We supply prosthetics clinics, and several have asked for the same thing: a fitted pair for people who have lost fingers on both hands. The left hand needs three powered fingers that work against the wearer's own thumb. The right needs two fingers without any power, driven by the wearer's own knuckles, which still bend about 55 degrees. Each pair is made to scans of one wearer's hands. Plan on 150 pairs a year. We have a general workshop for metal, plastics, rubber, textiles and electronics, and the usual outside suppliers for moulding, casting, forging, plating, heat treatment and circuit boards.

On the left, the three fingers together must stay within 75 mm wide and reach no more than 110 mm from the edge of the palm. I want a 10.8 N fingertip pinch with the finger half closed, full closing in 1.5 seconds, and a grip that holds with the power off. One finger must carry 5 kg near its knuckle, and the palm 20 kg. Use a 7.4 V supply, which suits the clinics' test gear. The wearer has to work the fingers without help from the other hand, and change batteries with those same hands. A clinic should be able to swap a finger itself. On the right, a 5 N pinch shouldn't need more than 50 N of pull.

Keep the pair under 600 g. The left wrist must stay free to bend 40 degrees back and 50 forward. Anything worn on the forearm has to fit arms from 65 to 85 mm wide. It's indoor, everyday use with sweat, to IP40, and whatever rests on skin needs ISO 10993 evidence.

---

**What each hand must carry**

1. **Load on a left finger.** I place the 5 kg load 25 mm ahead of the knuckle axis. That gives 49 N × 25 mm = 1.2 N m at the knuckle, and 49 N × 58 mm = 2.8 N m where the finger joins the socket.

2. **Pinch.** The fingertip bends with the knuckle, so the drive works against two levers. Half shut, these are 45 mm about the knuckle plus 1.09 × 25 mm about the middle joint, or 72 mm. A 10.8 N pinch needs 0.78 N m.

**Left hand: a complete drive in each finger**

3. **Motor place.** Motors in the palm, pulling cords, would leave the fingers slim. But the hand fills the socket, and a 10 mm motor would thicken it by its full diameter. I put a 10 × 42 mm gearmotor in each finger's first segment.

4. **Final gear.** A 10 mm planetary head alone carries only about 0.1 to 0.2 N m. It also back-drives, and would need current or a brake to hold a load. A worm holds by itself: its lead angle is 4.9°, against a friction angle of 6.8° at a friction of 0.12. A 1:1 bevel pair turns the drive into the worm, which walks round a fixed 25-tooth wheel.

5. **Torque and speed.** The ratio is 64 × 25 = 1600. At an estimated 20% efficiency, 3.06 mN m from the motor gives 0.98 N m peak, and 1.5 mN m gives 0.48 N m rated. At 7.4 V the motor runs at about 22,000 rpm, so the knuckle turns 83°/s and covers its 91° in 1.1 s.

6. **Gear and bearings.** Only nine wheel teeth are kept, because the finger never uses the rest. Wheel and bushes are phosphor bronze; the worm is hardened, ground 420 steel. The 5 kg load puts 1.225 N m / 7.5 mm = 163 N on the mesh. With the 49 N itself, the two 1.6 mm bushes on the 2.5 mm spindle see about 26 MPa.

7. **Middle joint.** A second motor wouldn't fit. A cord hitched to the fixed wheel wraps on it as the knuckle bends and pulls the fingertip shut. A spring opens it. A screw and yoke in the fingertip take up slack.

8. **Finger root.** Each finger stands on a bronze stalk in a 7075 block, held by one screw from the palm, so a clinic can remove it. The stalk's 5 × 4.5 mm neck sees 49 N × 46.8 mm / 16.9 mm³ = 136 MPa. The blocks bolt to a 4 mm 304 steel plate with three bent tabs. Across a tab's lower screw hole the stress is 2830 N mm / 18.7 mm³ = 152 MPa, against about 205 MPa yield.

9. **Spacing.** The fingers stand 23 mm apart. The covers are 21.2 mm at their widest, which leaves 1.8 mm between them.

**Power and control across a free wrist**

10. **Battery place.** Two packs of 65 × 36.6 × 10.8 mm on the back of the hand would cover nearly all of it and add 11 mm before any holder. I move them to a forearm cuff. Each holder hinges beside the controller case and swings from 20° to 65° below it, so the cuff follows different arms. Each pack has a toe at one end, and a 12 mm wide catch on the holder keeps the other end down.

11. **Wrist link.** A rigid link would need its hinge on the wearer's wrist axis. A silicone bellows needs no alignment. Its folds are 34 mm long, and their top lies about 32 mm above the wrist axis. If the cuff doesn't slide at all, 45° back shortens them by 25 mm to 9 mm, and they shut solid at 6. Bending 60° forward stretches them to about 70 mm, of the 80 that they open to. Both angles count from the moulded shape, so I mould it with no forward bend. Moulded 14° forward, nearer to a relaxed wrist, it would end 45° back at only 31° from straight, 9° short of the brief. A slack tether takes any pull on the cuff.

12. **Control.** Two bought muscle electrodes sit in the socket, beside the thumb and on the little-finger edge, so the other hand stays free. The controller has no position sensors; it senses a stalled finger by motor current and cuts it after 0.2 s. A button cuts the supply independently of the processor.

13. **Wiring.** Twelve wires cross the wrist with 31 mm of slack. In the socket, a small board splits them to four plugs with different numbers of pins, so they can't be swapped.

**Right hand: the knuckles pull**

14. **Cord or linkage.** A rigid linkage must share an axis with each natural knuckle, and the hand's arch turns one of them by 20°. Cords don't mind. They run from a plate on the back of the hand to a drum in each fingertip.

15. **Drum size.** The cord runs at 6.55 mm radius, so 90° takes 10.3 mm. With an average lever estimated at 12.3 mm, the wearer's knuckle draws that in 48° of bending. A 5 N pinch 46 mm out needs 35 N of cord; spring and friction bring it to an estimated 42 N. A smaller drum would save travel but raise the pull.

16. **Holding on.** Each finger ends in a cup with a silicone liner that grips the stump by suction.

**Making 150 pairs**

- Socket, dorsal plate and thimbles follow a scan, so they are printed in PA12 powder. Housings, caps, case and holders are printed too: the quantities are small, and several of the shapes carry internal slots that a plain mould couldn't draw. Pin holes are drilled to size.
- Liners and plate pad: cold-curing silicone in printed forms. Finger covers and bellows: pressed silicone.
- Blocks, carriers and stalks: milled. Worms, bushes, spindles and rods: turned.
- Bevel gears: metal injection moulded, 900 a year, with teeth that draw along the axis.
- Mounting plate, worm plate and tendon yoke: laser cut, then drilled.
- Bought: gearmotors, cells, electrodes, contacts, switch, screws, pins and inserts.

**Assembly and service**

1. Press the bushes into the carrier; fit motor, bevels, worm, worm plate and gear cap.
2. Thread the tendon round its pin in the bare wheel, fit the stalk, mesh the wheel and press in the spindle.
3. Add housing, terminal cap, spring and fingertip; tension the tendon; pull on the cover.
4. Bond and screw the mounting plate into the socket. Add blocks, fingers, motor leads and fairings.
5. Build the cuff and snap on the bellows. Fit the electrodes in the socket, plug in the leads outside it, then slide in the wrist connector.
6. Fit liner, straps and packs.
7. Build each right finger from its joint base, screw on the thimble from inside, press in the liner and set the cord on the wearer.

To swap a powered finger, remove the fairing, the stalk screw and the lead's grommet, undo the wrist screw, slide out the wrist connector and unplug the lead. A cord tied to the old lead draws the new one through the socket.

**Check against the brief**

- Width 75 mm: met, 67 mm. Reach 110 mm: met, 99.5 mm from the edge at each finger.
- Pinch 10.8 N: to be tested; 0.98 N m / 72 mm = 13.6 N at peak, 6.7 N at rated torque.
- Closing in 1.5 s: met unloaded by calculation, 1.1 s.
- Holding without power: to be tested; the worm holds as long as its friction stays above about 0.08.
- 5 kg on a finger: to be tested; the mounting tabs pass by calculation, but gears, small screws and the printed housing need a load test. 20 kg on the palm: to be tested on the printed socket.
- 7.4 V: met, two 3.7 V packs in series.
- Working the fingers without the other hand: to be tested on wearers; it rests on two muscle signals.
- Battery change: to be tested; about 4 N on the catch is estimated.
- Finger swap by the clinic: to be tested; the screws are within reach, but the new lead has to be drawn through the socket.
- Right hand, 55° of knuckle and 50 N: estimated at 48° and 42 N; to be tested on wearers.
- Mass 600 g: estimated at 470 to 530 g; to be weighed.
- Wrist 40° back and 50° forward: met by calculation. With no sliding, 40° back shortens the bellows' folds by 22 mm to 12 mm, and they shut solid at 6; 50° forward stretches them by 28 mm to 62 mm, of 80. The bellows will press lightly on a relaxed, slightly bent wrist, so both angles are still to be tested on wearers.
- Forearms and ISO 10993: to be tested.
- IP40: missed at the knuckles as drawn. Above the stalk, the 4 mm wheel leaves 2 mm open on each side in its 8 mm fork, and a 1 mm wire must not get in. They need a boot or a closer guard.
- Sweat: not shown. The 7075 blocks are bare where they touch steel and bronze; they need anodising, then a sweat test.

Weak spots still open: 5 kg on the back of the middle joint, farther out than the brief asks, brings a wheel tooth to about 162 MPa, almost its fatigue limit of 165, and a mounting tab to 199 MPa, almost its yield. Either the wheel's rim and the tabs grow, or the buyer agrees to a limit on loads there; I have yet to ask. The 4.5 V motors run above their rated voltage for the second of each grip, which will cost life. The motor's maker must say how much; if it's too much, the motor needs a winding for 7.4 V. With the finger straight, rated torque lifts only about half a kilogram, though the worm holds more.

design.py (build123d, millimetres) builds the pieces and their assembly, and ends with product, the parts list, where each made piece names the folder of its shop programs. Its other words: bodies: what moves as one, the first standing still; joins: how the copies of a body hold; joints: a tree, each at 0 in the pose drawn; stops: copies that meet at the end of a range; couples: gears, screws, belts and cables; followers: pushed along until they touch; springs: their two ends; cables: drawn only; order: each copy with the way it comes from, and how far; show: about six seconds of the product at work; stands: false if it is held, hung or bolted down; mounted: what a wall, door or bench holds; slings: cloth or cord fast to two bodies; part_of: the larger machine; limbs: a latch, tab or flap that bends as part of its piece; yearly: how many are made in a year; spec: the ratings, loads, sizes and flows of such a product; drives: what moves each axis; tools: tool points with their payload; harnesses: wires and cables with their ends, holds and runs, cut to length. Part 1 of 3:

FILE: design.py
"""A pair of partial hand prostheses: three powered fingers with a battery cuff (left), two cord-driven fingers (right)."""

import functools
import math
from bisect import bisect
from itertools import accumulate

from build123d import *


# In every frame X points to the fingertips and Z out of the back of the hand.

# ---- Powered finger: the origin is the centre of the knuckle's round back
SPINDLE_X, SPINDLE_Z = 1.75, -1.4  # the knuckle's axis, placed so that the wheel clears the gearhead
FINGER_W, FINGER_R, FINGER_PALM, FINGER_TOP = 16, 6, 3, 20
MOTOR_D, MOTOR_L, MOTOR_X, MOTOR_Z = 10, 42, -2, 12.5  # 10 mm gearmotor
NOSE_D, NOSE_PITCH, NOSE_L = 5.5, 0.5, 2  # the gearhead's M5.5 x 0.5 nose
SHAFT_D, SHAFT_FLAT, SHAFT_L = 2, 0.8, 4.6
MODULE, BEVEL_MODULE, PRESSURE, WORM_BACKLASH, BEVEL_BACKLASH = 0.6, 0.5, 20, 0.025, 0.08
WHEEL_TEETH, WHEEL_W, RIM_W, RIM_R, SECTOR = 25, 4, 5, 6, (72, 202)  # the toothed rim is wider than the hub
DEDENDUM, ROOT_LAND = 1.2 * MODULE, 0.4
WHEEL_R, TOOTH_ANGLE = MODULE * WHEEL_TEETH / 2, 360 / WHEEL_TEETH
WHEEL_GAPS = [SECTOR[0] + k * TOOTH_ANGLE for k in range(round((SECTOR[1] - SECTOR[0]) / TOOTH_ANGLE) + 1)]
LOBE_R, HITCH_R, HITCH_ANGLE, HITCH_D, HITCH_DEPTH = 5.9, 4.5, 60, 2.5, 3
LIP_R = 1  # the tendon bends over this lip, from the hitch pocket onto the lobe
LIP_ANGLE = math.degrees(math.asin((HITCH_D / 2 + LIP_R) / (LOBE_R - LIP_R)))
WORM_D, WORM_L, WORM_COLLAR_D, WORM_ROOM = 7, 7, 3.6, 8.8  # pitch diameter, threaded length, thrust collars, its pocket
WORM_LEAD = math.pi * MODULE
LEAD_ANGLE = math.degrees(math.atan(MODULE / WORM_D))
CENTRES = WHEEL_R + WORM_D / 2
WORM_X = SPINDLE_X - CENTRES
BEVEL_TEETH, BEVEL_MOUNT, BEVEL_R, BEVEL_WEB = 14, 5, 3.85, 0.9
BEVEL_SEAT = MOTOR_Z - BEVEL_MOUNT
SPINDLE_HOLE, SPINDLE_D, JOURNAL_D = 2.5, 2.52, 2.51
BUSH_BORE, BUSH_SEAT, BUSH_D, BUSH_FLANGE_D, BUSH_FLANGE = 2.58, 4, 4.03, 5.2, 0.45  # pressing closes the bore by 0.03
DOWEL_D, DOWEL_Z = 2, -3.3  # keeps the wheel from turning
CARRIER_BACK, CARRIER_WALL, SEAM_X, TONGUE_END = -16, -4, 8, 15
CARRIER_W, LUG_R, DECK_Z, EAVE_Z, TONGUE_TOP = 11.2, 4, 7.2, 10, 7
FORK_GAP, FORK_BOTTOM, FORK_TOP = 8, SPINDLE_Z - LUG_R, 4
WHEEL_SLOTS = (((-5.6, 9), 5.6, 6.2), ((-2.6, 9), 5.6, 7.05), ((5, 19), 4.6, 7.05))  # from and to, width, height: two steps for the rim, then the tendon's way
PLATE_T, PLATE_FRONT, PLATE_SCREW = 2, -6.2, (-14, 3.7)
HOUSING_SCREW, CAP_SCREW, CAP_SEAT = (12, 3.95), (-13.4, 5.3), 7.6
KNUCKLE_R, FLANGE_Z = 20.4, 2
COLLAR_X, COLLAR_END, COLLAR_W, HEAD_W = 33, 38.3, 17, 12.6
TERMINAL_SCREW, TERMINAL_SEAT, TERMINAL_END = (35.6, 6.6), 14, 43
MIDDLE, MIDDLE_R, PIVOT_D, PEG_D = (45, 10), 5.5, 2, 1
PIVOT_SEAT, PIVOT_EYE, PEG_SEAT = 1.94, 2.24, 0.94  # as printed; a drill then takes 0.06 more
DOWEL_GRIP, DOWEL_SEAT = 0.02, 0.06  # a solid dowel's hole in nylon is so much under when reamed, and as printed
ROLLER, ROLLER_D, ROLLER_L = (36.5, 3.7), 2.8, 7.6
SPRING_TILT, SPRING_PIN_L = 18, 8
RETURN_SPRING = {"peg": (4.2, 1.8), "span": 18, "d": 3.8, "wire": 0.5}  # peg from the pivot, span from peg to anchor; 5 N mm with the tip straight, 18 half shut
TENDON_D, TENDON_Y, TENDON_PIN, TENDON_PIN_L = 0.7, 3, (53, 7.3), 14
YOKE_AT, YOKE_TILT, YOKE_SIZE, YOKE_TRAVEL, YOKE_EYE = (58, 3.8), 24, (3.2, 9, 2), 1.2, 1  # it travels so far each way
TENSION_D, TENSION_HEAD, TENSION_SEAT, TENSION_GRIP = 1.6, 3, 7.3, 0.05  # the head's seat is drilled so much under
STALK_W, STALK_HEAD_W, STALK_NECK, STALK_Z, EAR_R = 5, 7, (-20, -4.5), (-13.2, -8.7), 3.2
STALK_SLOT, STALK_FLOOR = 4.05, FORK_BOTTOM - PLATE_T - 0.02
BLOCK_X, BLOCK_W, BLOCK_Z, BLOCK_R = (-29, -21), 16.5, (-15.9, 20.8), 4
BLOCK_SCREWS_Z, BLOCK_SEAT, STALK_SCREW_X = (-1, 10), 3.2, -25
WINDOW, WIRE_NOTCH = (7.05, 4.55), (6.7, -5, 3.2)
LEAD_D, LEAD_EXIT, GROMMET_L = 1.4, (6.5, 8.9), 4  # the motor's pair of wires
WINDOW_Z = STALK_Z[0] + WINDOW[1] / 2
FAIRING_X, FAIRING_SCREW, FAIRING_SEAT, FAIRING_FLARE = (-24.8, 3.5), (-22.8, 3.3), 22, 0.8  # its mouth flares for the gear cap's swing
KNUCKLE_RANGE, COUPLING = 91, 1.09
COVER_WALL, COVER_STRETCH, COVER_START, INDEX_COVER_START, COVER_DOME = 1, 0.08, 18, 24, 6
MARK_DEPTH, COVER_MARKS = 0.25, ((52, 57), (70, 10))  # the creases across a cover's back; its nail's middle and width
COVER_ROWS = [  # x, y from, y to, z from, z to, fullness
    (16, -9.1, 9.1, 1.9, 21.1, 2.9), (27, -9.3, 9.3, 1.4, 21.1, 2.9), (35, -9.9, 9.9, -0.4, 21.2, 3.2),
    (42, -10.6, 10.6, 0.2, 20.8, 3.3), (48, -10.6, 10.6, 1.8, 19, 3.3), (54, -8.8, 8.8, 1.4, 16.8, 3.1),
    (60, -8.2, 8.2, -1, 14.6, 3), (64.5, -7.8, 7.8, -3.8, 11.6, 2.6), (68.5, -7.2, 7.2, -6.8, 7.6, 2.4)]

# ---- Left socket: the origin is the socket's edge at the middle finger
FINGERS = {"index": (2, -24), "middle": (0, -1), "ring": (-7, 22)}  # where each leaves the socket; the covers pass each other by 1.8
KNUCKLE_OUT, WRIST_X = 25, -79.5
SOCKET_WALL, INNER_WALL, LINER_WALL, LINER_RIM, LINER_DOME = 2, 1.5, 2, 1.5, 10
SOCKET_ROWS = [  # x, y from, y to, z from, z to, fullness, roll
    (-81, -45, 14, -30, 8.5, 2.7, -12), (-70, -47, 17.5, -31, 10, 2.8, -11), (-57, -50.5, 22, -32, 13.5, 3.1, -7),
    (-38, -53.5, 31, -31, 15, 3.2, -3), (-22, -49, 33, -29.5, 13.5, 3.7, -2), (-10, -36, 33.5, -29, 11, 5.8, 0),
    (3, -35.5, 33, -28.5, 10.4, 6.5, 0)]
BOX_ROWS = [  # the raised box over the wrist connector; it runs out into the back of the hand
    (-82, -42.8, 4, 0, 21.6, 7, -12), (-68, -42.3, 5, 0, 21.6, 7, -12), (-55, -39, 5.5, 0, 21.6, 7, -12),
    (-45, -36, 5.5, 1, 21, 6, -11), (-35, -33, 2, 2, 18.5, 4.5, -7), (-25, -27, -5, 3, 12.5, 3.5, -2)]
BOX_BLEND, TRIM_R = 3, 1.2
HAND_ROWS = [  # the liner's outside
    (-83, -42, 11, -27.5, 5.5, 2.6, -12), (-70, -44.5, 15, -28.5, 5.5, 2.6, -12), (-57, -48, 19.5, -29, 6, 2.6, -10),
    (-40, -50, 27, -25.5, 6.5, 2.6, -6), (-30, -49.5, 27, -20, 6.5, 2.8, -3), (-21, -44, 19, -19.5, 6, 3, 0)]
THUMB_OPENING = [(6, -60, 2), (6, -38, 2), (-20, -27.5, 16), (-35.5, -37.5, 12), (-27.5, -60, 2)]  # x, y, radius
WRIST_OPENING = [(-33, -60, 2), (-34, -53, 2), (-57, -41, 30), (WRIST_X, -42.5, 6), (WRIST_X, 6, 1.6), (-74.5, 6.6, 3), (-67.5, 16, 12), (-64, 40, 2),
                 (-95, 40, 2), (-95, -60, 2)]
PALM_OPENING = [(-22, -60, 2), (-95, -60, 2), (-95, -6, 2), (-60, -12, 40), (-22, -29, 2)]  # leaves the ball of the thumb free
PALM_TOP = -6
WIRE_ROOM = [(-50, -39, 2), (-38, -42, 2), (-37, -31, 4), (-27, -23, 4), (-11, -23, 2), (-11, 0), (-26, 0, 0.9), (-26, 2, 0.9), (-11, 2), (-11, 12), (-17, 12, 1),
             (-17, 40), (-30, 40), (-29, 20), (-46, 20), (-49.5, 40), (-60, 40), (-66, 8, 2), (-66, -1), (-50, -1)]  # between inner wall and shell; a rib parts it into two channels
WIRE_FLOOR, GATE_Z, GATE_H = -2, WIRE_NOTCH[1] - MOTOR_Z, 3.6
RISERS = [((-14, -3.4), (-17.5, -10.8)), ((-15, -5.4), (5.4, 10)), ((-25, -17), (22, 31.4))]  # each motor lead climbs from its gate here
MOUNT_T, MOUNT_Z, MOUNT_BACK, MOUNT_SPINE, TAB_W, TAB_TOP, MOUNT_BEND_R = 4, -25.8, -29, 8, 10, 2.5, 4
MOUNT_SCREWS, MOUNT_SEAT = [(MOUNT_BACK + MOUNT_SPINE / 2, y) for y in (-11, 11)], -28.6
ELECTRODE, ELECTRODE_PAD = (14, 9, 5), (8, 3)  # each stands 1 proud of the liner, on a foam pad that keeps it pressed to the skin
ELECTRODES = [((-33, -15, 3.8), 0, -4), ((-37, 18, -3.4), 10, -44)]  # place, heading and roll: over the muscle beside the thumb, and on the little-finger edge
LEAD_BAY, CUP_GROMMET, WINDOW_GRIP = 3.4, (-5, -6.5, 5.8), 0.2  # a lead runs beside its electrode to a grommet; the liner's window is so much under all round, and seals
SOCKET_STRAP = ((-68, -37.8, 9.5), (-68, -7, -36), 12, 128, (10, 32))  # its two bars, width, bow and end bends; it passes behind the ball of the thumb
LINER_STUDS, STUD_D, STUD_SEAT = [(-68, 1), (-58, 1)], 4, -32.2  # button the liner into the palm
WEBBING_T, BAR_D, BAR_ROOM = 1, 4, 1.7

# ---- Wrist connector, bellows and cuff
DUCT, DUCT_R, SPIGOT, SPIGOT_L, DUCT_BORE = (34, 11), 3.5, (31.6, 9), 3.4, (28, 6.4)
CONNECTOR_AT, CONNECTOR_ROLL, CONNECTOR_OUT, CONNECTOR_IN, TONGUE_L = (WRIST_X, -14.5, 13), -12, 7, 11, 28
WRIST_SCREW, WRIST_SEAT = (6, -3), 7.5
JUNCTION, JUNCTION_AT, JUNCTION_SCREW = (16, 32, 0.8), (20.5, 0.6), (-4.2, 12)
PLUGS = {"index": (4, -11.5), "middle": (3, -4), "ring": (2, 2.5), "electrodes": (6, 10.5)}  # ways, so that none fits another's socket; place across the connector
BELLOWS_L, RIBS, RIB_PITCH, RIB_OUT = 41, 6, 5, 3.7
BELLOWS_WALL, RIB_H, CREST_R, ROOT_R = 0.5, 5.2, 1, 0.6  # the 34 mm of folds shut to 6 at the crests, and open to 80
BAND_OUT = 2.1
BARB, BARB_L = 0.6, 1.5
BELLOWS_BEND, BELLOWS_SHIFT = (0, 0, 7), 3  # twist, flexion and side bend, and how far the cuff has slid aside; it is moulded in this shape, without flexion, to leave the wrist its way back
COLLAR_L, NECK, CONNECTOR_SEAM = 12, (26, 8), -1.5
POST_D, CONNECTOR_POST, COLLAR_POST = 3, (-6, -8), (COLLAR_L - 1, 8)  # the tether is tied round these
CABLE_D, CONNECTOR_CLIP, COLLAR_CLIP = 2.9, (-1, -3.5, -1.2), (-1.7, 4.5, -1.1)
CASE_L, CASE_W, CASE_H, CASE_WALL, CASE_FLOOR = 76, 37, 13, 1.5, 2
CASE_SPLIT = CASE_FLOOR - CASE_H / 2
CASE_SCREWS = [(x, y) for x in (-19, -58) for y in (-13, 13)]
BOARD, BOARD_AT = (70.4, 32.4, 1), (-38.8, -3.5)
BUTTON, BUTTON_D, SWITCH_H, LAMP, PIPE_D = (-9.5, 11), 4.6, 4.3, (-9.5, -11), 2
BOARD_TOP = BOARD_AT[1] + BOARD[2]
WRIST_PLUG_X, BATTERY_PADS = -18, (-70, 4.5)
BUTTON_Z, BUTTON_TRAVEL, PIPE_L = BOARD_TOP + SWITCH_H, 0.25, 7.5
BUTTON_FLANGE, BUTTON_PLAY = 1, 0.25
BUTTON_SUNK, DISH_D, DISH_DEPTH = 0.6, 10, 1.3  # a fingertip reaches the button in its dish, a table top doesn't
PAD = (66, 30, 1.5)
HINGE_Y, HINGE_Z, ROD_D, ROD_X, HINGE_LUG = 21, -3, 2, (-63, -3), 3
HINGE_R, HINGE_PLAY, RAIL_TOP = 2.2, 0.3, -1.5
HINGES_X = (ROD_X[0] + 2 * HINGE_LUG + HINGE_PLAY, ROD_X[1] - 2 * HINGE_LUG - HINGE_PLAY)  # a holder's two lugs, each between two of the case
WING_TILTS, WING_RANGE = {1: 60, -1: 43}, (20, 65)  # little-finger side and thumb side; 20 gives the widest cuff, 65 the narrowest
WING_Y, WING_W, WING_Z, WING_FLOOR = 23.5, 37, (-4, 10), -1  # from the hinge
STRAP_BAR, STRAP_W, STRAP_BOW, BUCKLE_ARC = (-38, 43, -14), 25, 150, 38  # the strap still passes through its buckle on the widest cuff
OUTRIGGER_X, OUTRIGGER_R, ROD_WALL, ROD_SCREW = (-62, -1.5), 3.3, 1.5, (1.6, 4.5)  # the bright screw at its front end holds the strap's rod in; thread and depth
STRAP_ROD_L = OUTRIGGER_X[1] - OUTRIGGER_X[0] - ROD_WALL
PACK_L, PACK_W, PACK_H, PACK_WALL, PACK_FLOOR = 65, 36.6, 10.8, 1.2, 1
PACK_R, PACK_NOSE_R = 3, 2.4
CATCH_W, CATCH_BLOCK = 12, (1.4, 3.8)  # the block's thickness at its heel and at its top
CATCH_T, CATCH_HOOK, CATCH_FOOT = 1.4, 1.2, 10  # its foot is the spring; about 4 N on the block frees the pack
PACK_STOP, TOE = (1.4, 1.8), (1.5, 24, 2)  # the rim beside the catch, long and high; the pack's toe
CELL, CELL_X, PACK_BOARD, CONTACT_Y, CONTACT_Z = (49, 29, 5.6), -26.5, (27, 8, 0.8), 4, 5.2
CONTACT_D, CONTACT_ROOM, HINGE_WIRE_X, HINGE_WIRE_D, CELL_PADS_Y = 2.2, (6.8, 29), -71, 2.8, -10
LEAD_RIB = (11.5, 2)

# ---- Nets of the five leads, and of the twelve wires across the wrist
LEAD_NETS = {**{name: [f"{name.upper()}_A", f"{name.upper()}_B"] for name in FINGERS}, **{name: ["GND", "VE", f"EMG_{name.upper()}"] for name in ("open", "close")}}
WRIST_NETS = [net for nets in LEAD_NETS.values() for net in nets]

# ---- Right hand: the plate's origin lies in the middle of the hand, level with the anchor; a finger's on its pivot
BACK_HAND, BACK_FULLNESS, BACK_TAPER = (35.5, 14), 2.3, 0.05  # half the plate's inside at the anchor; the hand grows thicker toward the wrist
BACK_ROWS = [(x, -BACK_HAND[0], BACK_HAND[0], BACK_TAPER * x - BACK_HAND[1], BACK_HAND[1] - BACK_TAPER * x, BACK_FULLNESS) for x in (-45, -10, 25)]
BACK_STATIONS = [  # degrees round the hand from the thumb's side, x of the wrist edge and of the front edge, wall, bead, slant
    (-50, -10, 6, 4.6, 0.1, 18), (-30, -1, 12.5, 3.4, 0.2, 8), (-10, 5, 16, 3, 0.2, 0), (6, 3.5, 14.5, 3, 0.3, 0), (18, -1, 10, 2.8, 0.6, 0), (30, -5, 7.8, 2.4, 1, 0),
    (41, -10, 8.2, 2, 1.2, 0), (48, -16, 8.4, 2, 1.2, 0), (52, -29, 8, 2, 1.2, 0), (57, -33, 7.4, 2, 1.2, 0), (66, -33.4, 6.6, 2, 1.2, 0), (80, -30.5, 5.6, 2, 1.2, 0),
    (100, -27.5, 4, 2, 1.2, 0), (120, -26, 0.5, 2, 1, 0), (133, -23, 0, 2.1, 0.8, 0), (143, -16, 2.5, 2.4, 0.6, 0), (150, -6, 5, 2.8, 0.4, 0), (166, -3.5, 7.5, 3, 0.3, 0),
    (188, -10, 3, 3, 0.2, 0), (210, -19, -4, 3.4, 0.2, 8), (230, -26, -10, 4.6, 0.1, 18)]
BACK_WALL, BACK_PAD, PAD_EDGE_Z = 2, 1.5, 3
PAD_OUTLINE = [(-35.5, 18, 6), (-34.5, 32.5, 6), (-19, 25.5, 12), (-5, 32, 6), (5.5, 32, 2), (4, 0, 40), (-2, -20, 30), (-2, -29, 2), (-16, -29, 8), (-25, -20, 10),
               (-29, 6, 40)]  # it stands out round the wrist corner
ANCHOR_AT, ANCHOR_D, ANCHOR_H, ANCHOR_SEAT = (1, 65), 6, 3.5, 2.1  # x, and degrees round the hand
CORD_HOLES = [(5.6, 37), (2, 96)]
BALL_R, BALL_SLOT, SLOT_BACK, HOOD_Z = 8, 7.2, -5, 5.1
BASE_R, BASE_BACK, CORD_SLOT = 9, -6, (1.5, 1.8)  # the slot's front end and width
SHOULDER_X, SHOULDER_GAP, BUFFER_X, BUFFER = 3.4, 0.3, 4.4, (2, 2.5)
HUB_R, DRUM_R, DRUM_W, GROOVE_R, DRUM_SECTOR = 3.4, 6.9, 2.8, 6.1, (165, 315)
GUIDE, GUIDE_D, GUIDE_L, BASE_SCREWS, BASE_INSERT_L = (-5.2, 6.8), 1.5, 6, [(-5.3, 2.5), (5.3, 2.5)], 3
BASE_PIVOT_L, BASE_PEG_L = 14, 12
CORD_D, CORD_FLAT, FITTING = 0.9, 0.4, (2.8, 1.9, 5)  # the anchor squeezes the knotted cord ends flat
TIP_ROWS = [(3, -9.3, 9.3, -9.3, 9.3, 2.2), (16, -9.5, 9.5, -9, 8.8, 2.3), (28, -8.2, 8.2, -8.4, 7, 2.3), (39, -7, 7, -8.2, 4.6, 2.3)]
TIP_COVER_START, TIP_DOME, TIP_MARKS = 5.6, 7, ((20,), (39.5, 10))
TIP_CREASE = 3.5  # the cover's palm side is cut back at 45 degrees from here, for the thimble
TIP_SPRING = {"peg": (4, 1.3), "span": 20, "d": 3, "wire": 0.4}  # with the finger straight; it lifts the long tip and draws the cord back
THIMBLES = {"index": (19.5, 10.4, 9.8, 6), "middle": (20, 10.3, 9.6, 0)}  # length; radius at the belly, and at the mouth, which closes in behind the stump's end; lean
THIMBLE_WALL, THIMBLE_END, THIMBLE_NOSE, THIMBLE_RIM, THIMBLE_WEB = 1.2, 2.2, 9.1, 1.8, 20  # the mouth is trimmed to this last radius, for the webs of the fingers
THIMBLE_LINER, LINER_RIBS, LINER_RIB_H = 1, (5, 8), 0.5  # its wall; two sealing ribs, so far inside the mouth
FITTING_AT = {"index": (-7, -2, 11.2), "middle": (-20.5, -0.5, 11.9)}
KNUCKLE_ARCH = {"index": 0, "middle": 20}  # the arch of the hand turns each knuckle's axis by so much
OWN_KNUCKLES = {"index": (-32, -2.5, 2.5), "middle": (-31, 0, 0)}  # the wearer's own, from the pivots
OWN_RANGE, CORD_RANGE, CORD_POSE = 48, 90, 30


def facing(x, y, z, heading, roll=0, pitch=0):
    return Pos(x, y, z) * Rot(90, 0, 0) * Rot(0, 0, heading) * Rot(0, -pitch, 0) * Rot(roll, 0, 0)


def on_hand(x, angle):
    """A frame on the dorsal plate's inside, so many degrees round the hand: X toward the fingers, Z outward."""
    def spot(x, angle):
        c, s = math.cos(math.radians(angle)), math.sin(math.radians(angle))
        k = (abs(c) ** BACK_FULLNESS + abs(s) ** BACK_FULLNESS) ** (-1 / BACK_FULLNESS)
        return Vector(x, k * c * BACK_HAND[0], k * s * (BACK_HAND[1] - BACK_TAPER * x))
    ahead = spot(x + 1, angle) - spot(x, angle)
    return Location(Plane(spot(x, angle), ahead, ahead.cross(spot(x, angle - 1) - spot(x, angle + 1))))


def along_bellows(s):
    """The section s behind the bellows' front end."""
    share = min(max((s - SPIGOT_L) / (BELLOWS_L - 2 * SPIGOT_L), 0), 1)
    half = Rot(*(angle * share / 2 for angle in BELLOWS_BEND))
    first, last = min(s, SPIGOT_L), max(s - BELLOWS_L + SPIGOT_L, 0)
    return Pos(-first, 0, 0) * half * Pos(first + last - s, BELLOWS_SHIFT * share, 0) * half * Pos(-last, 0, 0)


LEFT = facing(-26, 0, 111.65, 154)
KNUCKLES = [LEFT * Pos(x + KNUCKLE_OUT, y, -MOTOR_Z) for x, y in FINGERS.values()]
ON_SPINDLE = Pos(SPINDLE_X, 0, SPINDLE_Z)
IN_SOCKET = Pos(CONNECTOR_AT) * Rot(CONNECTOR_ROLL, 0, 0)
CONNECTOR = LEFT * IN_SOCKET
BELLOWS = CONNECTOR * Pos(-CONNECTOR_OUT, 0, 0)
CUFF = BELLOWS * along_bellows(BELLOWS_L) * Pos(-COLLAR_L, 0, 0)
SIDES = {"Ulnar": 1, "Radial": -1}
WINGS = {s: CUFF * Pos(0, s * HINGE_Y, HINGE_Z) * Rot(-s * tilt, 0, 0) for s, tilt in WING_TILTS.items()}
PACKS = [wing * Pos(0, s * WING_Y, WING_FLOOR) for s, wing in WINGS.items()]
RIGHT = facing(-39.2, -68, 43.9, 24, 28, 22)
ANCHOR, *HOLE_PLACES = (on_hand(*at) * Pos(0, 0, BACK_WALL + 0.2) for at in (ANCHOR_AT, *CORD_HOLES))
PALM_BARS = [tuple((on_hand((back + front) / 2, angle) * Pos(0, 0, wall / 2)).position) for angle, back, front, wall, *_ in (BACK_STATIONS[0], BACK_STATIONS[-1])]
PALM_STRAP = (*PALM_BARS, 10, 50, (30, 18))  # it joins the plate's tails aslant across the palm, behind its crease
TIPS = [facing(-13.6, -105, 81.7, 20.5, -4, 13), facing(-2.2, -100, 59.1, 31, 14, 16)]
PIVOTS = [tip * Rot(0, -CORD_POSE, 0) for tip in TIPS]

LOW = (Align.CENTER, Align.CENTER, Align.MIN)
HIGH = (Align.CENTER, Align.CENTER, Align.MAX)
CUT = Mode.SUBTRACT


# ---------------------------------------------------------------- sketches and features that many pieces use
def polar(r, angle):
    return r * math.cos(math.radians(angle)), r * math.sin(math.radians(angle))


def outline(points, plane=Plane.XY, grow=0):
    """A polygon through (x, y) or (x, y, corner radius)."""
    turn = sum(a[0] * b[1] - a[1] * b[0] for a, b in zip(points, [*points[1:], points[0]]))
    with BuildSketch() as sketch:
        Polygon(*[p[:2] for p in points][::1 if turn > 0 else -1], align=None)
        for x, y, radius in (p for p in points if len(p) == 3):
            fillet(sketch.vertices().sort_by_distance((x, y, 0))[0], radius)
        if grow:
            offset(amount=grow)
    return plane * sketch.sketch


def side(points):
    return outline(points, Plane.XZ)


def across(x, width, z0, z1, radius, y=0):
    """A rounded rectangle square to X."""
    with BuildSketch(Plane.YZ.offset(x)) as sketch:
        with Locations((y, (z0 + z1) / 2)):
            RectangleRounded(width, z1 - z0, radius)
    return sketch.sketch


def duct(x, size, radius):
    return across(x, size[0], -size[1] / 2, size[1] / 2, radius)


def wide(width, middle=0):
    return middle - width / 2, middle + width / 2


def slab(xs, ys, zs, mode=Mode.ADD):
    with Locations((sum(xs) / 2, sum(ys) / 2, sum(zs) / 2)):
        Box(*(abs(b - a) for a, b in (xs, ys, zs)), mode=mode)


def cross_round(x, z, d, length=40, mode=CUT):
    """A hole or boss along Y."""
    with Locations((x, 0, z)):
        Cylinder(d / 2, length, rotation=(90, 0, 0), mode=mode)


def uprights(points, d, z0, z1, mode=CUT):
    """Holes or bosses along Z."""
    with Locations(*[(x, y, min(z0, z1)) for x, y in points]):
        Cylinder(d / 2, abs(z1 - z0), align=LOW, mode=mode)


def pair(x, y):
    return [(x, -y), (x, y)]


def ring(x, y0, y1, z0, z1, fullness, roll):
    """A superellipse square to X."""
    bulge = lambda v: math.copysign(abs(v) ** (2 / fullness), v)
    fine = [Vector(0, (y1 - y0) / 2 * bulge(c), (z1 - z0) / 2 * bulge(s)) for c, s in (polar(1, a - 90) for a in range(361))]
    run = [0, *accumulate((b - a).length for a, b in zip(fine, fine[1:]))]
    spots = [(bisect(run, s := run[-1] * k / 24) - 1, s) for k in range(24)]
    points = [fine[i] + (fine[i + 1] - fine[i]) * ((s - run[i]) / (run[i + 1] - run[i])) for i, s in spots]
    centre = Vector(x, (y0 + y1) / 2, (z0 + z1) / 2)
    return Wire([Edge.make_spline([centre + p.rotate(Axis.X, roll) for p in points], periodic=True, parameters=list(range(25)))])


def even(rows, count=22):
    """Rows at even steps, on curves that pass through the given ones and never overshoot them."""
    steps = [math.hypot(b[0] - a[0], sum(abs(v - u) for u, v in zip(a[1:5], b[1:5])) / 4) for a, b in zip(rows, rows[1:])]
    rates = [[(v - u) / h for u, v in zip(a, b)] for a, b, h in zip(rows, rows[1:], steps)]
    slopes = [rates[0], *([2 * p * q / (p + q) if p * q > 0 else 0 for p, q in zip(a, b)] for a, b in zip(rates, rates[1:])), rates[-1]]
    out = []
    for i in range(count):
        s, k = i * sum(steps) / (count - 1), 0
        while k < len(steps) - 1 and s > steps[k]:
            s, k = s - steps[k], k + 1
        t, h = s / steps[k], steps[k]
        out.append([(1 + 2 * t) * (1 - t) ** 2 * a + t * (1 - t) ** 2 * h * p + t * t * (3 - 2 * t) * b + t * t * (t - 1) * h * q
                    for a, b, p, q in zip(rows[k], rows[k + 1], slopes[k], slopes[k + 1])])
    return out


def skin(rows, wall=0, dome=0):
    """A smooth body through rows, less a wall all round; a dome of that depth closes its last row."""
    rows = [(r[0], r[1] + wall, r[2] - wall, r[3] + wall, r[4] - wall, r[5], r[6] if len(r) > 6 else 0) for r in rows]
    if dome:
        before, (x, y0, y1, z0, z1, fullness, roll) = rows[-2:]
        droop = (z0 + z1 - before[3] - before[4]) / 2 / (x - before[0])
        for angle in (15, 30, 45, 60, 72, 83):
            size, ahead = polar(1, angle)
            ahead *= dome - wall
            rows.append((x + ahead, *wide((y1 - y0) * size, (y0 + y1) / 2), *wide((z1 - z0) * size, (z0 + z1) / 2 + droop * ahead), fullness, roll))
    return Solid.make_loft([ring(*r) for r in even(rows, 24 if dome else 2 * len(rows))])


def involute(r, pitch_r):
    """How far a flank at radius r has turned from the pitch point, in degrees."""
    base = pitch_r * math.cos(math.radians(PRESSURE))
    unrolled = lambda radius: math.tan(a := math.acos(min(base / radius, 1))) - a
    return math.degrees(unrolled(r) - unrolled(pitch_r))


def tooth_gap(flank, plane=Plane.XY):
    """The gap between a flank, given as four points from the root up, and its mirror image."""
    other = [(x, -y) for x, y in flank]
    with BuildSketch(plane) as gap:
        with BuildLine():
            Polyline(flank[1], flank[0], other[0], other[1])
            ThreePointArc(*other[1:])
            Line(other[-1], flank[-1])
            ThreePointArc(*flank[:0:-1])
        make_face()
    return gap.sketch


def spring_pins(spring, x=0, z=0):
    """The fixed peg and the moving anchor of a return spring, for a pivot at x, z."""
    (u, v), (dx, dz) = spring["peg"], polar(spring["span"], -SPRING_TILT)
    return (x + u, z + v), (x + u + dx, z + v + dz)


def spring_tunnel(spring, x=0, z=0, flare=0):
    """The room that a return spring sweeps in a fingertip, and its anchor's hole.

    It runs out under the cover: the spring goes in there, and a hook holds its eye stretched while the anchor is pressed."""
    (near, high), (far, low) = spring_pins(spring)
    half = spring["d"] / 2 + 0.3
    beside = lambda ahead, up: tuple(Vector(far, low) + Vector(ahead, up).rotate(Axis.Z, -SPRING_TILT))[:2]
    room = [(-3.2, 3.2), (0, 0), (near, high - half - 0.2), beside(22, -half - flare), beside(22, half), beside(0, half), (4.3, high + half + 1), (4.3, 6), (-3.2, 6)]
    extrude(side([(x + u, z + v) for u, v in room]), half, both=True, mode=CUT)
    cross_round(x + far, z + low, PEG_SEAT)


def strap_frame(a, b, up=(0, 0, 1)):
    """X from bar a to bar b, Z toward the limb."""
    return Location(Plane(a, Vector(b) - Vector(a), (way := (Vector(b) - Vector(a)).normalized()).cross(Vector(up)).cross(way)))


def strap_loop(width, height):
    """A bar along Y between two ears that rise to a shell."""
    with BuildPart() as loop:
        cross_round(0, 0, BAR_D + 1, width + 4, Mode.ADD)
        slab(wide(BAR_D + 1), wide(width + 4), (0, height))
        slab(wide(10), wide(width + 1), (-5, BAR_D / 2 + BAR_ROOM), CUT)
        cross_round(0, 0, BAR_D, width + 2, Mode.ADD)
    return loop.part


# ---------------------------------------------------------------- powered finger
def block_outline():
    (left, right), (bottom, top) = wide(BLOCK_W), BLOCK_Z
    return [(left, bottom, 1), (right, bottom, 1), (right, top, BLOCK_R), (left, top, BLOCK_R)]


def make_knuckle_block():
    (back, front), (bottom, top) = BLOCK_X, BLOCK_Z
    with BuildPart() as block:
        extrude(outline(block_outline(), Plane.YZ.offset(back)), front - back)
        with BuildSketch(Plane.YZ.offset(back)):
            with Locations((0, WINDOW_Z)):
                Rectangle(*WINDOW)
            with Locations((WIRE_NOTCH[0] + 2, WIRE_NOTCH[1])):
                SlotCenterToCenter(4, WIRE_NOTCH[2])
        extrude(amount=front - back, mode=CUT)
        with Locations(*[Plane.YZ.offset(front) * Pos(0, z) for z in BLOCK_SCREWS_Z]):
            CounterBoreHole(1.7, 3, BLOCK_SEAT)
        uprights(pair(*FAIRING_SCREW), 1.6, top - 3.8, top)
        uprights(pair(*FAIRING_SCREW), 1.25, top - 4.8, top)
        with Locations(Pos(STALK_SCREW_X, 0, bottom) * Rot(180, 0, 0)):
            CounterSinkHole(1.35, 2.8, 4, 90)
    return block.part


def stalk_profile(flip=1):
    """The worm plate lands on its floor with the finger straight, the housing on its front when it is shut."""
    (low, high), (back, front), foot = STALK_Z, wide(2 * EAR_R, SPINDLE_X), BLOCK_X[0] + 0.2
    with BuildSketch() as profile:
        add(outline([(foot, low, 0.6), (0, low, 2), (front, -9.5), (front, SPINDLE_Z), (back, SPINDLE_Z),
                     (back - 1, STALK_FLOOR, 1.6), (PLATE_FRONT - 2, STALK_FLOOR), (PLATE_FRONT - 4, high, 2), (foot, high, 0.6)]))
        with Locations((SPINDLE_X, SPINDLE_Z)):
            Circle(EAR_R)
        if flip < 0:
            mirror(about=Plane.XZ, mode=Mode.REPLACE)
    return profile.sketch


def make_stalk():
    with BuildPart() as stalk:
        extrude(Plane.XZ * stalk_profile(), STALK_HEAD_W / 2, both=True)
        for s in (-1, 1):
            slab(STALK_NECK, (s * STALK_W / 2, s * 5), (-20, 5), CUT)
        slab((-12, 7), wide(STALK_SLOT), (STALK_FLOOR, 5), CUT)
        cross_round(SPINDLE_X, SPINDLE_Z, SPINDLE_HOLE)
        cross_round(SPINDLE_X, SPINDLE_Z + DOWEL_Z, DOWEL_D)
        uprights([(STALK_SCREW_X, 0)], 2.5, *STALK_Z)
    return stalk.part


def wheel_sector():
    """What stays of the wheel: nine teeth, and the lobe that the tendon wraps."""
    first, last = SECTOR
    with BuildSketch() as sector:
        Circle(LOBE_R)
        Polygon((0, 0), polar(LOBE_R, first - 3), polar(9, first + 7), polar(12, 120), polar(12, 170), polar(9, last - 7), polar(LOBE_R, last + 3), align=None)
    return sector.sketch


def gap_flank(rise, z, s):
    """Where the worm's thread touches flank s (1 or -1) of a gap that lies along X, at height z; rise runs from 0 at the worm's tip to 1 outside the wheel."""
    deepest = CENTRES - math.sqrt((WORM_D / 2 + MODULE) ** 2 - z ** 2)
    x = deepest + rise * (WHEEL_R + 1.05 * MODULE - deepest)
    reach, lean = CENTRES - x, s * math.tan(math.radians(PRESSURE))
    r = math.hypot(reach, z)
    thread = MODULE / 2 * math.atan2(z, reach) + s * (WORM_LEAD / 4 + WORM_BACKLASH / 2) - lean * (r - WORM_D / 2)
    contact = (WHEEL_R - x) / (MODULE / 2 * z / r ** 2 + lean * reach / r)
    return Vector(x, contact, z).rotate(Axis.Z, math.degrees((thread - contact) / WHEEL_R))


def gap_root(z, s):
    """The edge of a gap's floor under that flank, and a point on the fillet between the two."""
    reach = math.sqrt((WORM_D / 2 + DEDENDUM) ** 2 - z ** 2)
    edge = Vector(CENTRES - reach, s * ROOT_LAND / 2, z).rotate(Axis.Z, math.degrees(MODULE / 2 * math.atan2(z, reach) / WHEEL_R))
    up, out, _ = gap_flank(0, z, s) - edge
    return edge, edge + (0.35 * up, 0.65 * out)


def gap_section(z):
    with BuildLine() as rim:
        for s in (-1, 1):
            ThreePointArc(*gap_root(z, s), gap_flank(0, z, s))
            Spline(*(gap_flank(k / 5, z, s) for k in range(6)))
        Line(gap_root(z, -1)[0], gap_root(z, 1)[0])
        ThreePointArc(gap_flank(1, z, -1), (WHEEL_R + 2 * MODULE, 0, z), gap_flank(1, z, 1))
    return Face(rim.wire())


def make_worm_wheel():
    """Its flanks are the worm's own envelope, so two teeth bear across the rim: 131 N at the stall, 75 MPa in a root if one took it all."""
    with BuildPart() as gap:
        loft([gap_section(k * (RIM_W + 0.1) / 8) for k in range(-4, 5)])
    with BuildPart() as wheel:
        Cylinder(WHEEL_R + MODULE, RIM_W)
        extrude(wheel_sector(), RIM_W, both=True, mode=Mode.INTERSECT)
        for s in (-1, 1):
            uprights([(0, 0)], 2 * RIM_R, s * WHEEL_W / 2, s * RIM_W)
        with Locations(*[Rot(0, 0, angle) for angle in WHEEL_GAPS]):
            add(gap.part, mode=CUT)
        for centre, d in (((0, 0), SPINDLE_HOLE), ((0, DOWEL_Z), DOWEL_D), (polar(HITCH_R, HITCH_ANGLE), PEG_D)):
            uprights([centre], d, -WHEEL_W, WHEEL_W)
        with Locations(Rot(0, 0, HITCH_ANGLE) * Pos(LOBE_R - HITCH_DEPTH, 0, 0) * Rot(0, 90, 0)):  # the tendon is threaded round the hitch pin here, and the pin stays in
            Cylinder(HITCH_D / 2, WHEEL_R, align=LOW, mode=CUT)
        with BuildSketch(Plane.YZ.rotated((0, 0, HITCH_ANGLE)).offset(polar(LOBE_R - LIP_R, LIP_ANGLE)[0])):  # the pocket's rounded lip
            Circle(HITCH_D / 2)
        revolve(axis=Axis(polar(LOBE_R - LIP_R, HITCH_ANGLE - LIP_ANGLE), (0, 0, -1)), revolution_arc=90 + LIP_ANGLE, mode=CUT)
    return wheel.part


def carrier_profile():
    lug = SPINDLE_X + LUG_R
    return outline([(CARRIER_BACK, FORK_BOTTOM), (lug, FORK_BOTTOM, LUG_R), (lug, FORK_TOP), (TONGUE_END, FORK_TOP), (TONGUE_END, TONGUE_TOP), (SEAM_X, TONGUE_TOP),
                    (SEAM_X, EAVE_Z), (CARRIER_WALL, EAVE_Z), (CARRIER_WALL, DECK_Z), (CARRIER_BACK, DECK_Z)])


def make_gear_carrier():
    left, right = wide(FINGER_W)
    with BuildPart() as carrier:
        extrude(Plane.XZ * carrier_profile(), CARRIER_W / 2, both=True)
        crown = [(left, EAVE_Z), (right, EAVE_Z), (right, FINGER_TOP, FINGER_R), (left, FINGER_TOP, FINGER_R)]
        extrude(outline(crown, Plane.YZ.offset(CARRIER_WALL)), SEAM_X - CARRIER_WALL)
        slab((WORM_X, TONGUE_END), wide(FORK_GAP), (FORK_BOTTOM, FORK_TOP), CUT)
        uprights([(WORM_X, 0)], WORM_ROOM, FORK_BOTTOM, FORK_TOP)
        for (start, end), width, height in WHEEL_SLOTS:
            with BuildSketch():
                with Locations(((start + end) / 2, 0)):
                    RectangleRounded(end - start, width, 1.5)
            extrude(amount=height, mode=CUT)
        with Locations(Plane.YZ.offset(SEAM_X) * Pos(0, MOTOR_Z)):
            CounterBoreHole(NOSE_D / 2, (MOTOR_D + 0.1) / 2, SEAM_X - MOTOR_X)
        cross_round(SPINDLE_X, SPINDLE_Z, BUSH_SEAT)
        uprights([(WORM_X, 0)], BUSH_SEAT, 0, DECK_Z)
        uprights(pair(*PLATE_SCREW), 1.6, FORK_BOTTOM, FORK_BOTTOM + 3.8)
        uprights(pair(*PLATE_SCREW), 1.25, FORK_BOTTOM, FORK_BOTTOM + 4.8)
        uprights(pair(*HOUSING_SCREW), 1.6, FORK_TOP, TONGUE_TOP)
        cross_round(*CAP_SCREW, 1.6)
        with Locations(*[(CAP_SCREW[0], y, CAP_SCREW[1]) for y in wide(CARRIER_W)]):
            Cylinder(1, 7, rotation=(90, 0, 0), mode=CUT)
    return carrier.part


def worm_profile():
    """Radius and height of the turned blank, from the palm end up."""
    journal, collar, tip, stub = JOURNAL_D / 2, WORM_COLLAR_D / 2, WORM_D / 2 + MODULE, SHAFT_D / 2
    foot, low, high, seat = -LUG_R - PLATE_T + 0.1, -LUG_R + 0.08, FORK_TOP - SPINDLE_Z - BUSH_FLANGE - 0.02, BEVEL_SEAT - SPINDLE_Z
    top = seat + 2.3
    return [(journal - 0.2, foot), (journal, foot + 0.2), (journal, low), (collar, low), (collar, -WORM_L / 2), (tip - 0.5, -WORM_L / 2), (tip, 0.5 - WORM_L / 2),
            (tip, WORM_L / 2 - 0.5), (tip - 0.5, WORM_L / 2), (collar, WORM_L / 2), (collar, high), (journal, high), (journal, seat), (stub, seat),
            (stub, top - 0.2), (stub - 0.2, top)]


def turned(profile, bore=0):
    """The half section of a turned piece."""
    return side([(bore / 2, profile[0][1]), *profile, (bore / 2, profile[-1][1])])


def make_worm():
    root, out = WORM_D / 2 - DEDENDUM, WORM_D / 2 + MODULE + 0.1
    gap = lambda r: WORM_LEAD / 4 + WORM_BACKLASH / 2 + (r - WORM_D / 2) * math.tan(math.radians(PRESSURE))
    with BuildPart() as groove:
        with BuildLine() as turn:
            Helix(WORM_LEAD, WORM_LEAD, WORM_D / 2)
        sweep(side([(root, -gap(root)), (out, -gap(out)), (out, gap(out)), (root, gap(root))]), turn.line, is_frenet=True)
    with BuildPart() as worm:
        revolve(turned(worm_profile()), Axis.Z)
        for k in range(-3, 3):
            add(Pos(0, 0, (k + 0.25) * WORM_LEAD) * Rot(0, 0, 90) * groove.part, mode=CUT)
        slab((SHAFT_FLAT, 2), wide(4), (BEVEL_SEAT - SPINDLE_Z, 14), CUT)
    return worm.part


def bevel_gap(z):
    """The gap between two teeth, where its cone crosses the height z."""
    pitch_r = BEVEL_MODULE * BEVEL_TEETH / 2
    flank = []
    for k in (-1.25, -0.6, 0.2, 1.2):
        r = pitch_r + k * BEVEL_MODULE / math.sqrt(2)
        half = 90 / BEVEL_TEETH + math.degrees(BEVEL_BACKLASH / 4 / pitch_r) + math.sqrt(2) * involute(r, pitch_r)
        flank.append(polar(r * (BEVEL_MOUNT - z) / (2 * pitch_r - r), half))
    return tooth_gap(flank, Plane.XY.offset(z))


def make_bevel_gear():
    with BuildPart() as gap:
        loft([bevel_gap(BEVEL_WEB), bevel_gap(3.2)], ruled=True)
    with BuildPart() as bevel:
        revolve(turned([(BEVEL_R, 0), (BEVEL_R, 1.85), (2.6, 2.87), (2.15, 2.3)]), Axis.Z)
        with PolarLocations(0, BEVEL_TEETH):
            add(gap.part, mode=CUT)
        with BuildSketch():
            Circle(SHAFT_D / 2 + 0.025)
            with Locations((SHAFT_FLAT + 1.025, 0)):
                Rectangle(2, 4, mode=CUT)
        extrude(amount=4, mode=CUT)
    return bevel.part


def bush_profile(length):
    return [(BUSH_FLANGE_D / 2, -BUSH_FLANGE), (BUSH_FLANGE_D / 2, 0), (BUSH_D / 2, 0), (BUSH_D / 2, length - 0.3), (BUSH_D / 2 - 0.15, length)]


PIVOT_BUSH_L, WORM_BUSH_L = (CARRIER_W - FORK_GAP) / 2, DECK_Z - FORK_TOP


def make_pivot_bush():
    with BuildPart() as bush:
        revolve(turned(bush_profile(PIVOT_BUSH_L), BUSH_BORE), Axis.Z)
    return bush.part


def make_worm_bush():
    with BuildPart() as bush:
        revolve(turned(bush_profile(WORM_BUSH_L), BUSH_BORE), Axis.Z)
    return bush.part


def pin_profile(d, length, edge):
    return [(d / 2 - edge, 0), (d / 2, edge), (d / 2, length - edge), (d / 2 - edge, length)]


def make_spindle():
    with BuildPart() as spindle:
        revolve(turned(pin_profile(SPINDLE_D, CARRIER_W, 0.3)), Axis.Z)
    return spindle.part


def make_roller():
    with BuildPart() as roller:
        revolve(turned(pin_profile(ROLLER_D, ROLLER_L, 0.2), PEG_D + 0.1), Axis.Z)
    return roller.part


def make_worm_plate():
    left, right = wide(CARRIER_W)
    with BuildPart() as plate:
        extrude(outline([(CARRIER_BACK - 0.5, left, 1), (PLATE_FRONT, left, 1), (PLATE_FRONT, right, 1), (CARRIER_BACK - 0.5, right, 1)]), PLATE_T)
        uprights([(WORM_X, 0)], BUSH_BORE, 0, PLATE_T)
        uprights(pair(*PLATE_SCREW), 1.7, 0, PLATE_T)
    return plate.part


def make_gear_cap():
    with BuildPart() as room:
        revolve(across(0, FINGER_W - 2.6, 6, KNUCKLE_R - 1.3, FINGER_R - 1.3), Axis.Y)
        slab((-30, 0), wide(CARRIER_W), (-5, 30), Mode.INTERSECT)
        slab((CARRIER_BACK - 0.2, 0), wide(CARRIER_W), (-5, DECK_Z + 0.1))
        cross_round(0, 0, 26, CARRIER_W, Mode.ADD)
    left, right = wide(FINGER_W)
    with BuildPart() as cap:
        revolve(outline([(left, 0), (right, 0), (right, KNUCKLE_R, FINGER_R), (left, KNUCKLE_R, FINGER_R)], Plane.YZ), Axis.Y)
        slab((-30, CARRIER_WALL - 0.05), wide(20), (-1, 30), Mode.INTERSECT)
        add(room.part, mode=CUT)
        with Locations(*[Pos(CAP_SCREW[0], s * CAP_SEAT, CAP_SCREW[1]) * Rot(-s * 90, 0, 0) for s in (-1, 1)]):
            CounterSinkHole(1.1, 2.24, 3, 90)
    return cap.part

def make_housing():
    x, z = MIDDLE
    with BuildPart() as housing:
        extrude(across(SEAM_X, FINGER_W, FINGER_PALM, FINGER_TOP, FINGER_R), COLLAR_X - SEAM_X)
        chamfer(housing.faces().sort_by(Axis.X)[0].edges(), 0.3)
        extrude(across(SEAM_X, CARRIER_W + 2.6, FLANGE_Z, 9, 1.5), TONGUE_END + 1.5 - SEAM_X)  # palm flange
        extrude(across(COLLAR_X, COLLAR_W, FINGER_PALM, FINGER_TOP, FINGER_R), COLLAR_END - COLLAR_X)
        extrude(side([(COLLAR_END, z - MIDDLE_R), (x + MIDDLE_R, z - MIDDLE_R, MIDDLE_R), (x + MIDDLE_R, z + MIDDLE_R, 0.8), (COLLAR_END, z + MIDDLE_R)]), HEAD_W / 2, both=True)
        cross_round(*ROLLER, 4.4, 11, Mode.ADD)
        slab((COLLAR_X, TERMINAL_END + 1.2), wide(20), (MOTOR_Z, 25), CUT)  # seat of the terminal cap
        with BuildSketch(Plane.YZ.offset(SEAM_X)):  # motor bore
            with Locations((0, MOTOR_Z)):
                Circle(MOTOR_D / 2 + 0.15)
        extrude(amount=TERMINAL_END - SEAM_X, mode=CUT)
        grip, (lead_y, lead_z) = SEAM_X + 4, LEAD_EXIT
        corner = [(1.5, TONGUE_TOP + 0.1), (5.4, TONGUE_TOP + 0.1, 0.6), (5.4, 10.5), (1.5, 10.5)]  # the leads run beside the motor
        extrude(outline(corner, Plane.YZ.offset(grip)), TERMINAL_END - grip, mode=CUT)
        extrude(outline([(grip, 3), (22, 3), (22, 5.3), (grip, lead_y + 0.75)], Plane.XY.offset(lead_z)), 0.8, both=True, mode=CUT)
        with Locations(Plane.YZ.offset(grip) * Pos(LEAD_EXIT)):  # this eye and the kink before it hold them
            Cylinder(LEAD_D / 2 + 0.1, grip - SEAM_X, align=HIGH, mode=CUT)
        slab((SEAM_X, TONGUE_END + 0.3), wide(CARRIER_W + 0.3), (FORK_TOP, TONGUE_TOP + 1.2), CUT)  # pocket for the carrier's tongues
        extrude(side([(SEAM_X, FORK_TOP - 0.8), (SEAM_X + 4, FORK_TOP), (SEAM_X, FORK_TOP)]), 1.8, both=True, mode=CUT)  # the tendon rises from its hitch here
        slab((TONGUE_END, x - 2), wide(ROLLER_L + 0.3), (4.7, 6.3), CUT)  # tendon channel
        slab((ROLLER[0] - 2.4, x - 2), wide(ROLLER_L + 0.3), (0, 6.3), CUT)
        with BuildSketch(Plane.XZ):
            with Locations((x, z)):
                Polygon((-2.5, -7), (7, -7), (7, -0.4), (0, -0.4), (0, -3.3), (-2.5, -3.7), align=None)
                Circle(3.3, mode=CUT)
        extrude(amount=(ROLLER_L + 0.3) / 2, both=True, mode=CUT)
        slab((TERMINAL_END + 1.2, 55), wide(RETURN_SPRING["d"] + 0.6), (0, 20), CUT)
        cross_round(x, z, PIVOT_EYE)
        cross_round(*spring_pins(RETURN_SPRING, x, z)[0], PEG_SEAT)
        cross_round(*ROLLER, PEG_D - DOWEL_SEAT)
        uprights(pair(*HOUSING_SCREW), 1.8, 0, LUG_R)
        uprights(pair(*HOUSING_SCREW), 3.5, 0, FLANGE_Z + 0.5)
        uprights(pair(*TERMINAL_SCREW), 0.95, MOTOR_Z - 3.2, MOTOR_Z)
    return housing.part


def make_terminal_cap():
    with BuildPart() as cap:
        extrude(across(COLLAR_END, HEAD_W, 5, FINGER_TOP - 1.1, FINGER_R - 1), TERMINAL_END + 1 - COLLAR_END)
        fillet(cap.faces().sort_by(Axis.X)[-1].edges(), 1.2)
        extrude(across(COLLAR_X + 0.1, COLLAR_W, FINGER_PALM, FINGER_TOP, FINGER_R), COLLAR_END - COLLAR_X - 0.1)
        split(bisect_by=Plane.XY.offset(MOTOR_Z))
        with BuildSketch(Plane.YZ.offset(COLLAR_X)):
            with Locations((0, MOTOR_Z)):
                Circle(MOTOR_D / 2 + 0.15)
        extrude(amount=TERMINAL_END - COLLAR_X, mode=CUT)
        uprights(pair(*TERMINAL_SCREW), 1.3, MOTOR_Z, FINGER_TOP)
        with BuildSketch(Plane.XY.offset(TERMINAL_SEAT)):
            with Locations(*pair(TERMINAL_SCREW[0], TERMINAL_SCREW[1] + 2)):
                SlotCenterToCenter(4, 2.4, rotation=90)
        extrude(amount=8, mode=CUT)
    return cap.part


YOKE = Pos(YOKE_AT[0], 0, YOKE_AT[1]) * Rot(0, 90 + YOKE_TILT, 0)  # Z along the tension screw, X toward the palm


def make_fingertip():
    x, z = MIDDLE
    heel = x + MIDDLE_R + 0.03  # meets the housing's square corner with the finger straight
    with BuildPart() as tip:
        with BuildSketch(Plane.XZ):
            with Locations((x, z)):
                Circle(MIDDLE_R + 0.2)
            Polygon((x, z - 5.2), (x + 9, z - 4.6), (x + 11, z - 7), (x + 11, -15), (85, -15), (85, 25), (heel, 25), (heel, z + MIDDLE_R), (x, z + MIDDLE_R), align=None)
        extrude(amount=15, both=True)
        add(skin(COVER_ROWS, COVER_WALL - COVER_STRETCH, COVER_DOME), mode=Mode.INTERSECT)
        slab((30, heel), wide(HEAD_W + 0.5), (0, 25), CUT)
        extrude(side([(30, 0), (heel + 1.9, 0), (heel + 0.3, z), (heel + 0.3, z + 2), (30, z + 2)]), HEAD_W / 2 + 0.25, both=True, mode=CUT)
        spring_tunnel(RETURN_SPRING, x, z)
        cross_round(x, z, PIVOT_SEAT)
        (u, v), (high, width, thick) = TENDON_PIN, YOKE_SIZE  # the tendon's legs turn over a steel pin, and run straight to the yoke
        way_in = [(heel, 0), (u, 0), (u, v - 0.6), (u + 1.6, v - 0.6), (u + 4.2, v - 4), (u + 5, v - 1.7), (u + 3.6, v - 0.8), (u + 1.4, v + 2.2), (heel, v + 2.2)]
        extrude(side(way_in), TENDON_Y + TENDON_D, both=True, mode=CUT)
        cross_round(u, v, PIVOT_D - DOWEL_SEAT)
        with Locations(YOKE):  # the yoke's pocket, with room for the knots; the screw's head turns stiffly in its seat, and so stays set
            slab((-high / 2 - 0.1, 8), wide(width + 0.4), (-YOKE_TRAVEL, thick + YOKE_TRAVEL + 1.8), CUT)
            uprights([(0, 0)], TENSION_D + 0.2, 0, TENSION_SEAT)
            uprights([(0, 0)], TENSION_HEAD - 2 * TENSION_GRIP, TENSION_SEAT, 20)
            uprights([(0, 0)], TENSION_HEAD + 0.3, TENSION_SEAT + TENSION_D, 20)
    return tip.part


def make_tendon_yoke():
    """The tendon's ends are knotted behind its two eyes; a turn of the screw moves the fingertip 4 degrees."""
    high, width, thick = YOKE_SIZE
    with BuildPart() as yoke:
        with BuildSketch():
            RectangleRounded(high, width, 1)
        extrude(amount=thick)
        uprights([(0, 0)], TENSION_D, 0, thick)
        uprights(pair(0, TENDON_Y), YOKE_EYE, 0, thick)
    return yoke.part


def hook_reach(spring):
    """A hook goes round the far side of its pin: the middle of its wire lies so far past the pin's centre."""
    return (PEG_D + spring["wire"]) / 2


def hooked_length(spring):
    return spring["span"] + 2 * hook_reach(spring)


def coil_tube(spring):
    with BuildPart() as coil:
        Cylinder(spring["d"] / 2, hooked_length(spring), align=LOW)
        Cylinder(spring["d"] / 2 - spring["wire"], hooked_length(spring), align=LOW, mode=CUT)
    return coil.part


def make_return_spring():
    return coil_tube(RETURN_SPRING)


def tip_spring_span():
    peg, anchor = spring_pins(TIP_SPRING)
    return Vector(anchor).rotate(Axis.Z, -CORD_POSE) - Vector(peg)


POSED_TIP_SPRING = {**TIP_SPRING, "span": round(tip_spring_span().length, 2)}


def make_tip_spring():
    return coil_tube(POSED_TIP_SPRING)


def sleeve_form(rows, dome, start, marks):
    """A cover's outside, with the creases and the nail that are sunk in its back."""
    creases, (nail_x, nail_w) = marks
    middle = lambda x: sum(min(rows, key=lambda row: abs(row[0] - x))[3:5]) / 2
    with BuildPart() as sunk:
        for x in creases:
            slab(wide(0.8, x), wide(30), (middle(x) + 1, 30))
        with BuildSketch(Plane.XY.offset(middle(nail_x) + 1)):
            with Locations((nail_x, 0)):
                RectangleRounded(nail_w + 1, nail_w, 3)
        extrude(amount=30)
        add(skin(rows, MARK_DEPTH, dome), mode=CUT)
    with BuildPart() as form:
        add(skin(rows, 0, dome))
        split(bisect_by=Plane.YZ.offset(start))
        add(sunk.part, mode=CUT)
    return form.part


def sleeve(rows, dome, start, marks):
    """A silicone cover, open at start."""
    with BuildPart() as cover:
        add(sleeve_form(rows, dome, start, marks))
        add(skin(rows, COVER_WALL, dome), mode=CUT)
    return cover.part


def make_finger_cover():
    return sleeve(COVER_ROWS, COVER_DOME, COVER_START, COVER_MARKS)


def make_index_cover():
    return sleeve(COVER_ROWS, COVER_DOME, INDEX_COVER_START, COVER_MARKS)


def make_fairing():
    back, front = FAIRING_X
    top = BLOCK_Z[1]
    with BuildPart() as fairing:
        loft([across(back, 21, -30, top + 1.5, 6), across(front, 18.8, -30, top + FAIRING_FLARE + 1, 7.4)])
        extrude(across(back, BLOCK_W + 0.2, -30, top, BLOCK_R), BLOCK_X[1] - back, mode=CUT)
        loft([across(BLOCK_X[1], BLOCK_W + 0.2, -30, top, BLOCK_R), across(front, BLOCK_W + 0.2, -30, top + FAIRING_FLARE, 6.3)], mode=CUT)
        extrude(side([(back, -10), (front, -3, 5), (front, 12, 10), (front - 3, 25), (back, 25)]), 15, both=True, mode=Mode.INTERSECT)
        uprights(pair(*FAIRING_SCREW), 1.8, top - 1, 25)
        uprights(pair(*FAIRING_SCREW), 3.4, FAIRING_SEAT, 25)
    return fairing.part


# ---------------------------------------------------------------- left socket
TABS = [(x + KNUCKLE_OUT + BLOCK_X[0], y) for x, y in FINGERS.values()]  # the faces that carry the knuckle blocks
ELECTRODE_PLACES = [Pos(at) * Rot(0, 0, heading) * Rot(roll, 0, 0) for at, heading, roll in ELECTRODES]
CUP_GROMMETS = [place * Pos(CUP_GROMMET) * Rot(0, 90, 0) for place in ELECTRODE_PLACES]


def mount_comb(reach=0):
    """The mounting plate's flat part; each tooth runs on by reach from where its bend starts."""
    points = [(MOUNT_BACK, TABS[0][1] + 8, 3)]
    for k, (x, y) in enumerate(TABS):
        root, (left, right) = x - MOUNT_T - MOUNT_BEND_R, wide(TAB_W, y)
        points += [(MOUNT_BACK + MOUNT_SPINE, left, 1.5) if k else (root - 1, left), (root + reach, left), (root + reach, right), (MOUNT_BACK + MOUNT_SPINE, right, 1.5)]
    return points + [(MOUNT_BACK, TABS[-1][1] - 1, 3)]


def make_mounting_plate():
    outer = MOUNT_BEND_R + MOUNT_T
    with BuildPart() as plate:
        extrude(outline(mount_comb(), Plane.XY.offset(MOUNT_Z)), MOUNT_T)
        for x, y in TABS:
            tab = [(x - outer - 1, MOUNT_Z), (x, MOUNT_Z, outer), (x, TAB_TOP), (x - MOUNT_T, TAB_TOP), (x - MOUNT_T, MOUNT_Z + MOUNT_T, MOUNT_BEND_R), (x - outer - 1, MOUNT_Z + MOUNT_T)]
            extrude(outline(tab, Plane.XZ.offset(-y)), TAB_W / 2, both=True)
            with Locations(*[Plane.YZ.offset(x) * Pos(y, z - MOTOR_Z) for z in BLOCK_SCREWS_Z]):
                Hole(1.5, MOUNT_T)
        uprights(MOUNT_SCREWS, 3, MOUNT_Z, MOUNT_Z + MOUNT_T)
    return plate.part


def electrode_cup(wall, zs):
    length, width, _ = ELECTRODE
    with Locations(*ELECTRODE_PLACES):
        slab(wide(length + 1 + 2 * wall), wide(width + 1 + LEAD_BAY + 2 * wall, -LEAD_BAY / 2), zs, CUT)


def wire_room():
    """All that is hollow between shell and inner wall. It opens at the connector and the three gates, and is shut off from the hand."""
    with BuildPart() as room:
        extrude(outline(WIRE_ROOM, Plane.XY.offset(WIRE_FLOOR)), 40)
        for xs, ys in RISERS:
            slab(xs, ys, (GATE_Z - GATE_H / 2, 20))
        add(skin(SOCKET_ROWS, SOCKET_WALL) + skin(BOX_ROWS, SOCKET_WALL), mode=Mode.INTERSECT)
        extrude(IN_SOCKET * across(-2, DUCT[0] + 0.6, -DUCT[1] / 2 - 0.5, DUCT[1] / 2, DUCT_R), TONGUE_L + 4)
        add(skin(HAND_ROWS, -INNER_WALL, LINER_DOME), mode=CUT)
        electrode_cup(INNER_WALL, (-3, 25))  # the cups also prop the inner wall against the shell
    return room.part
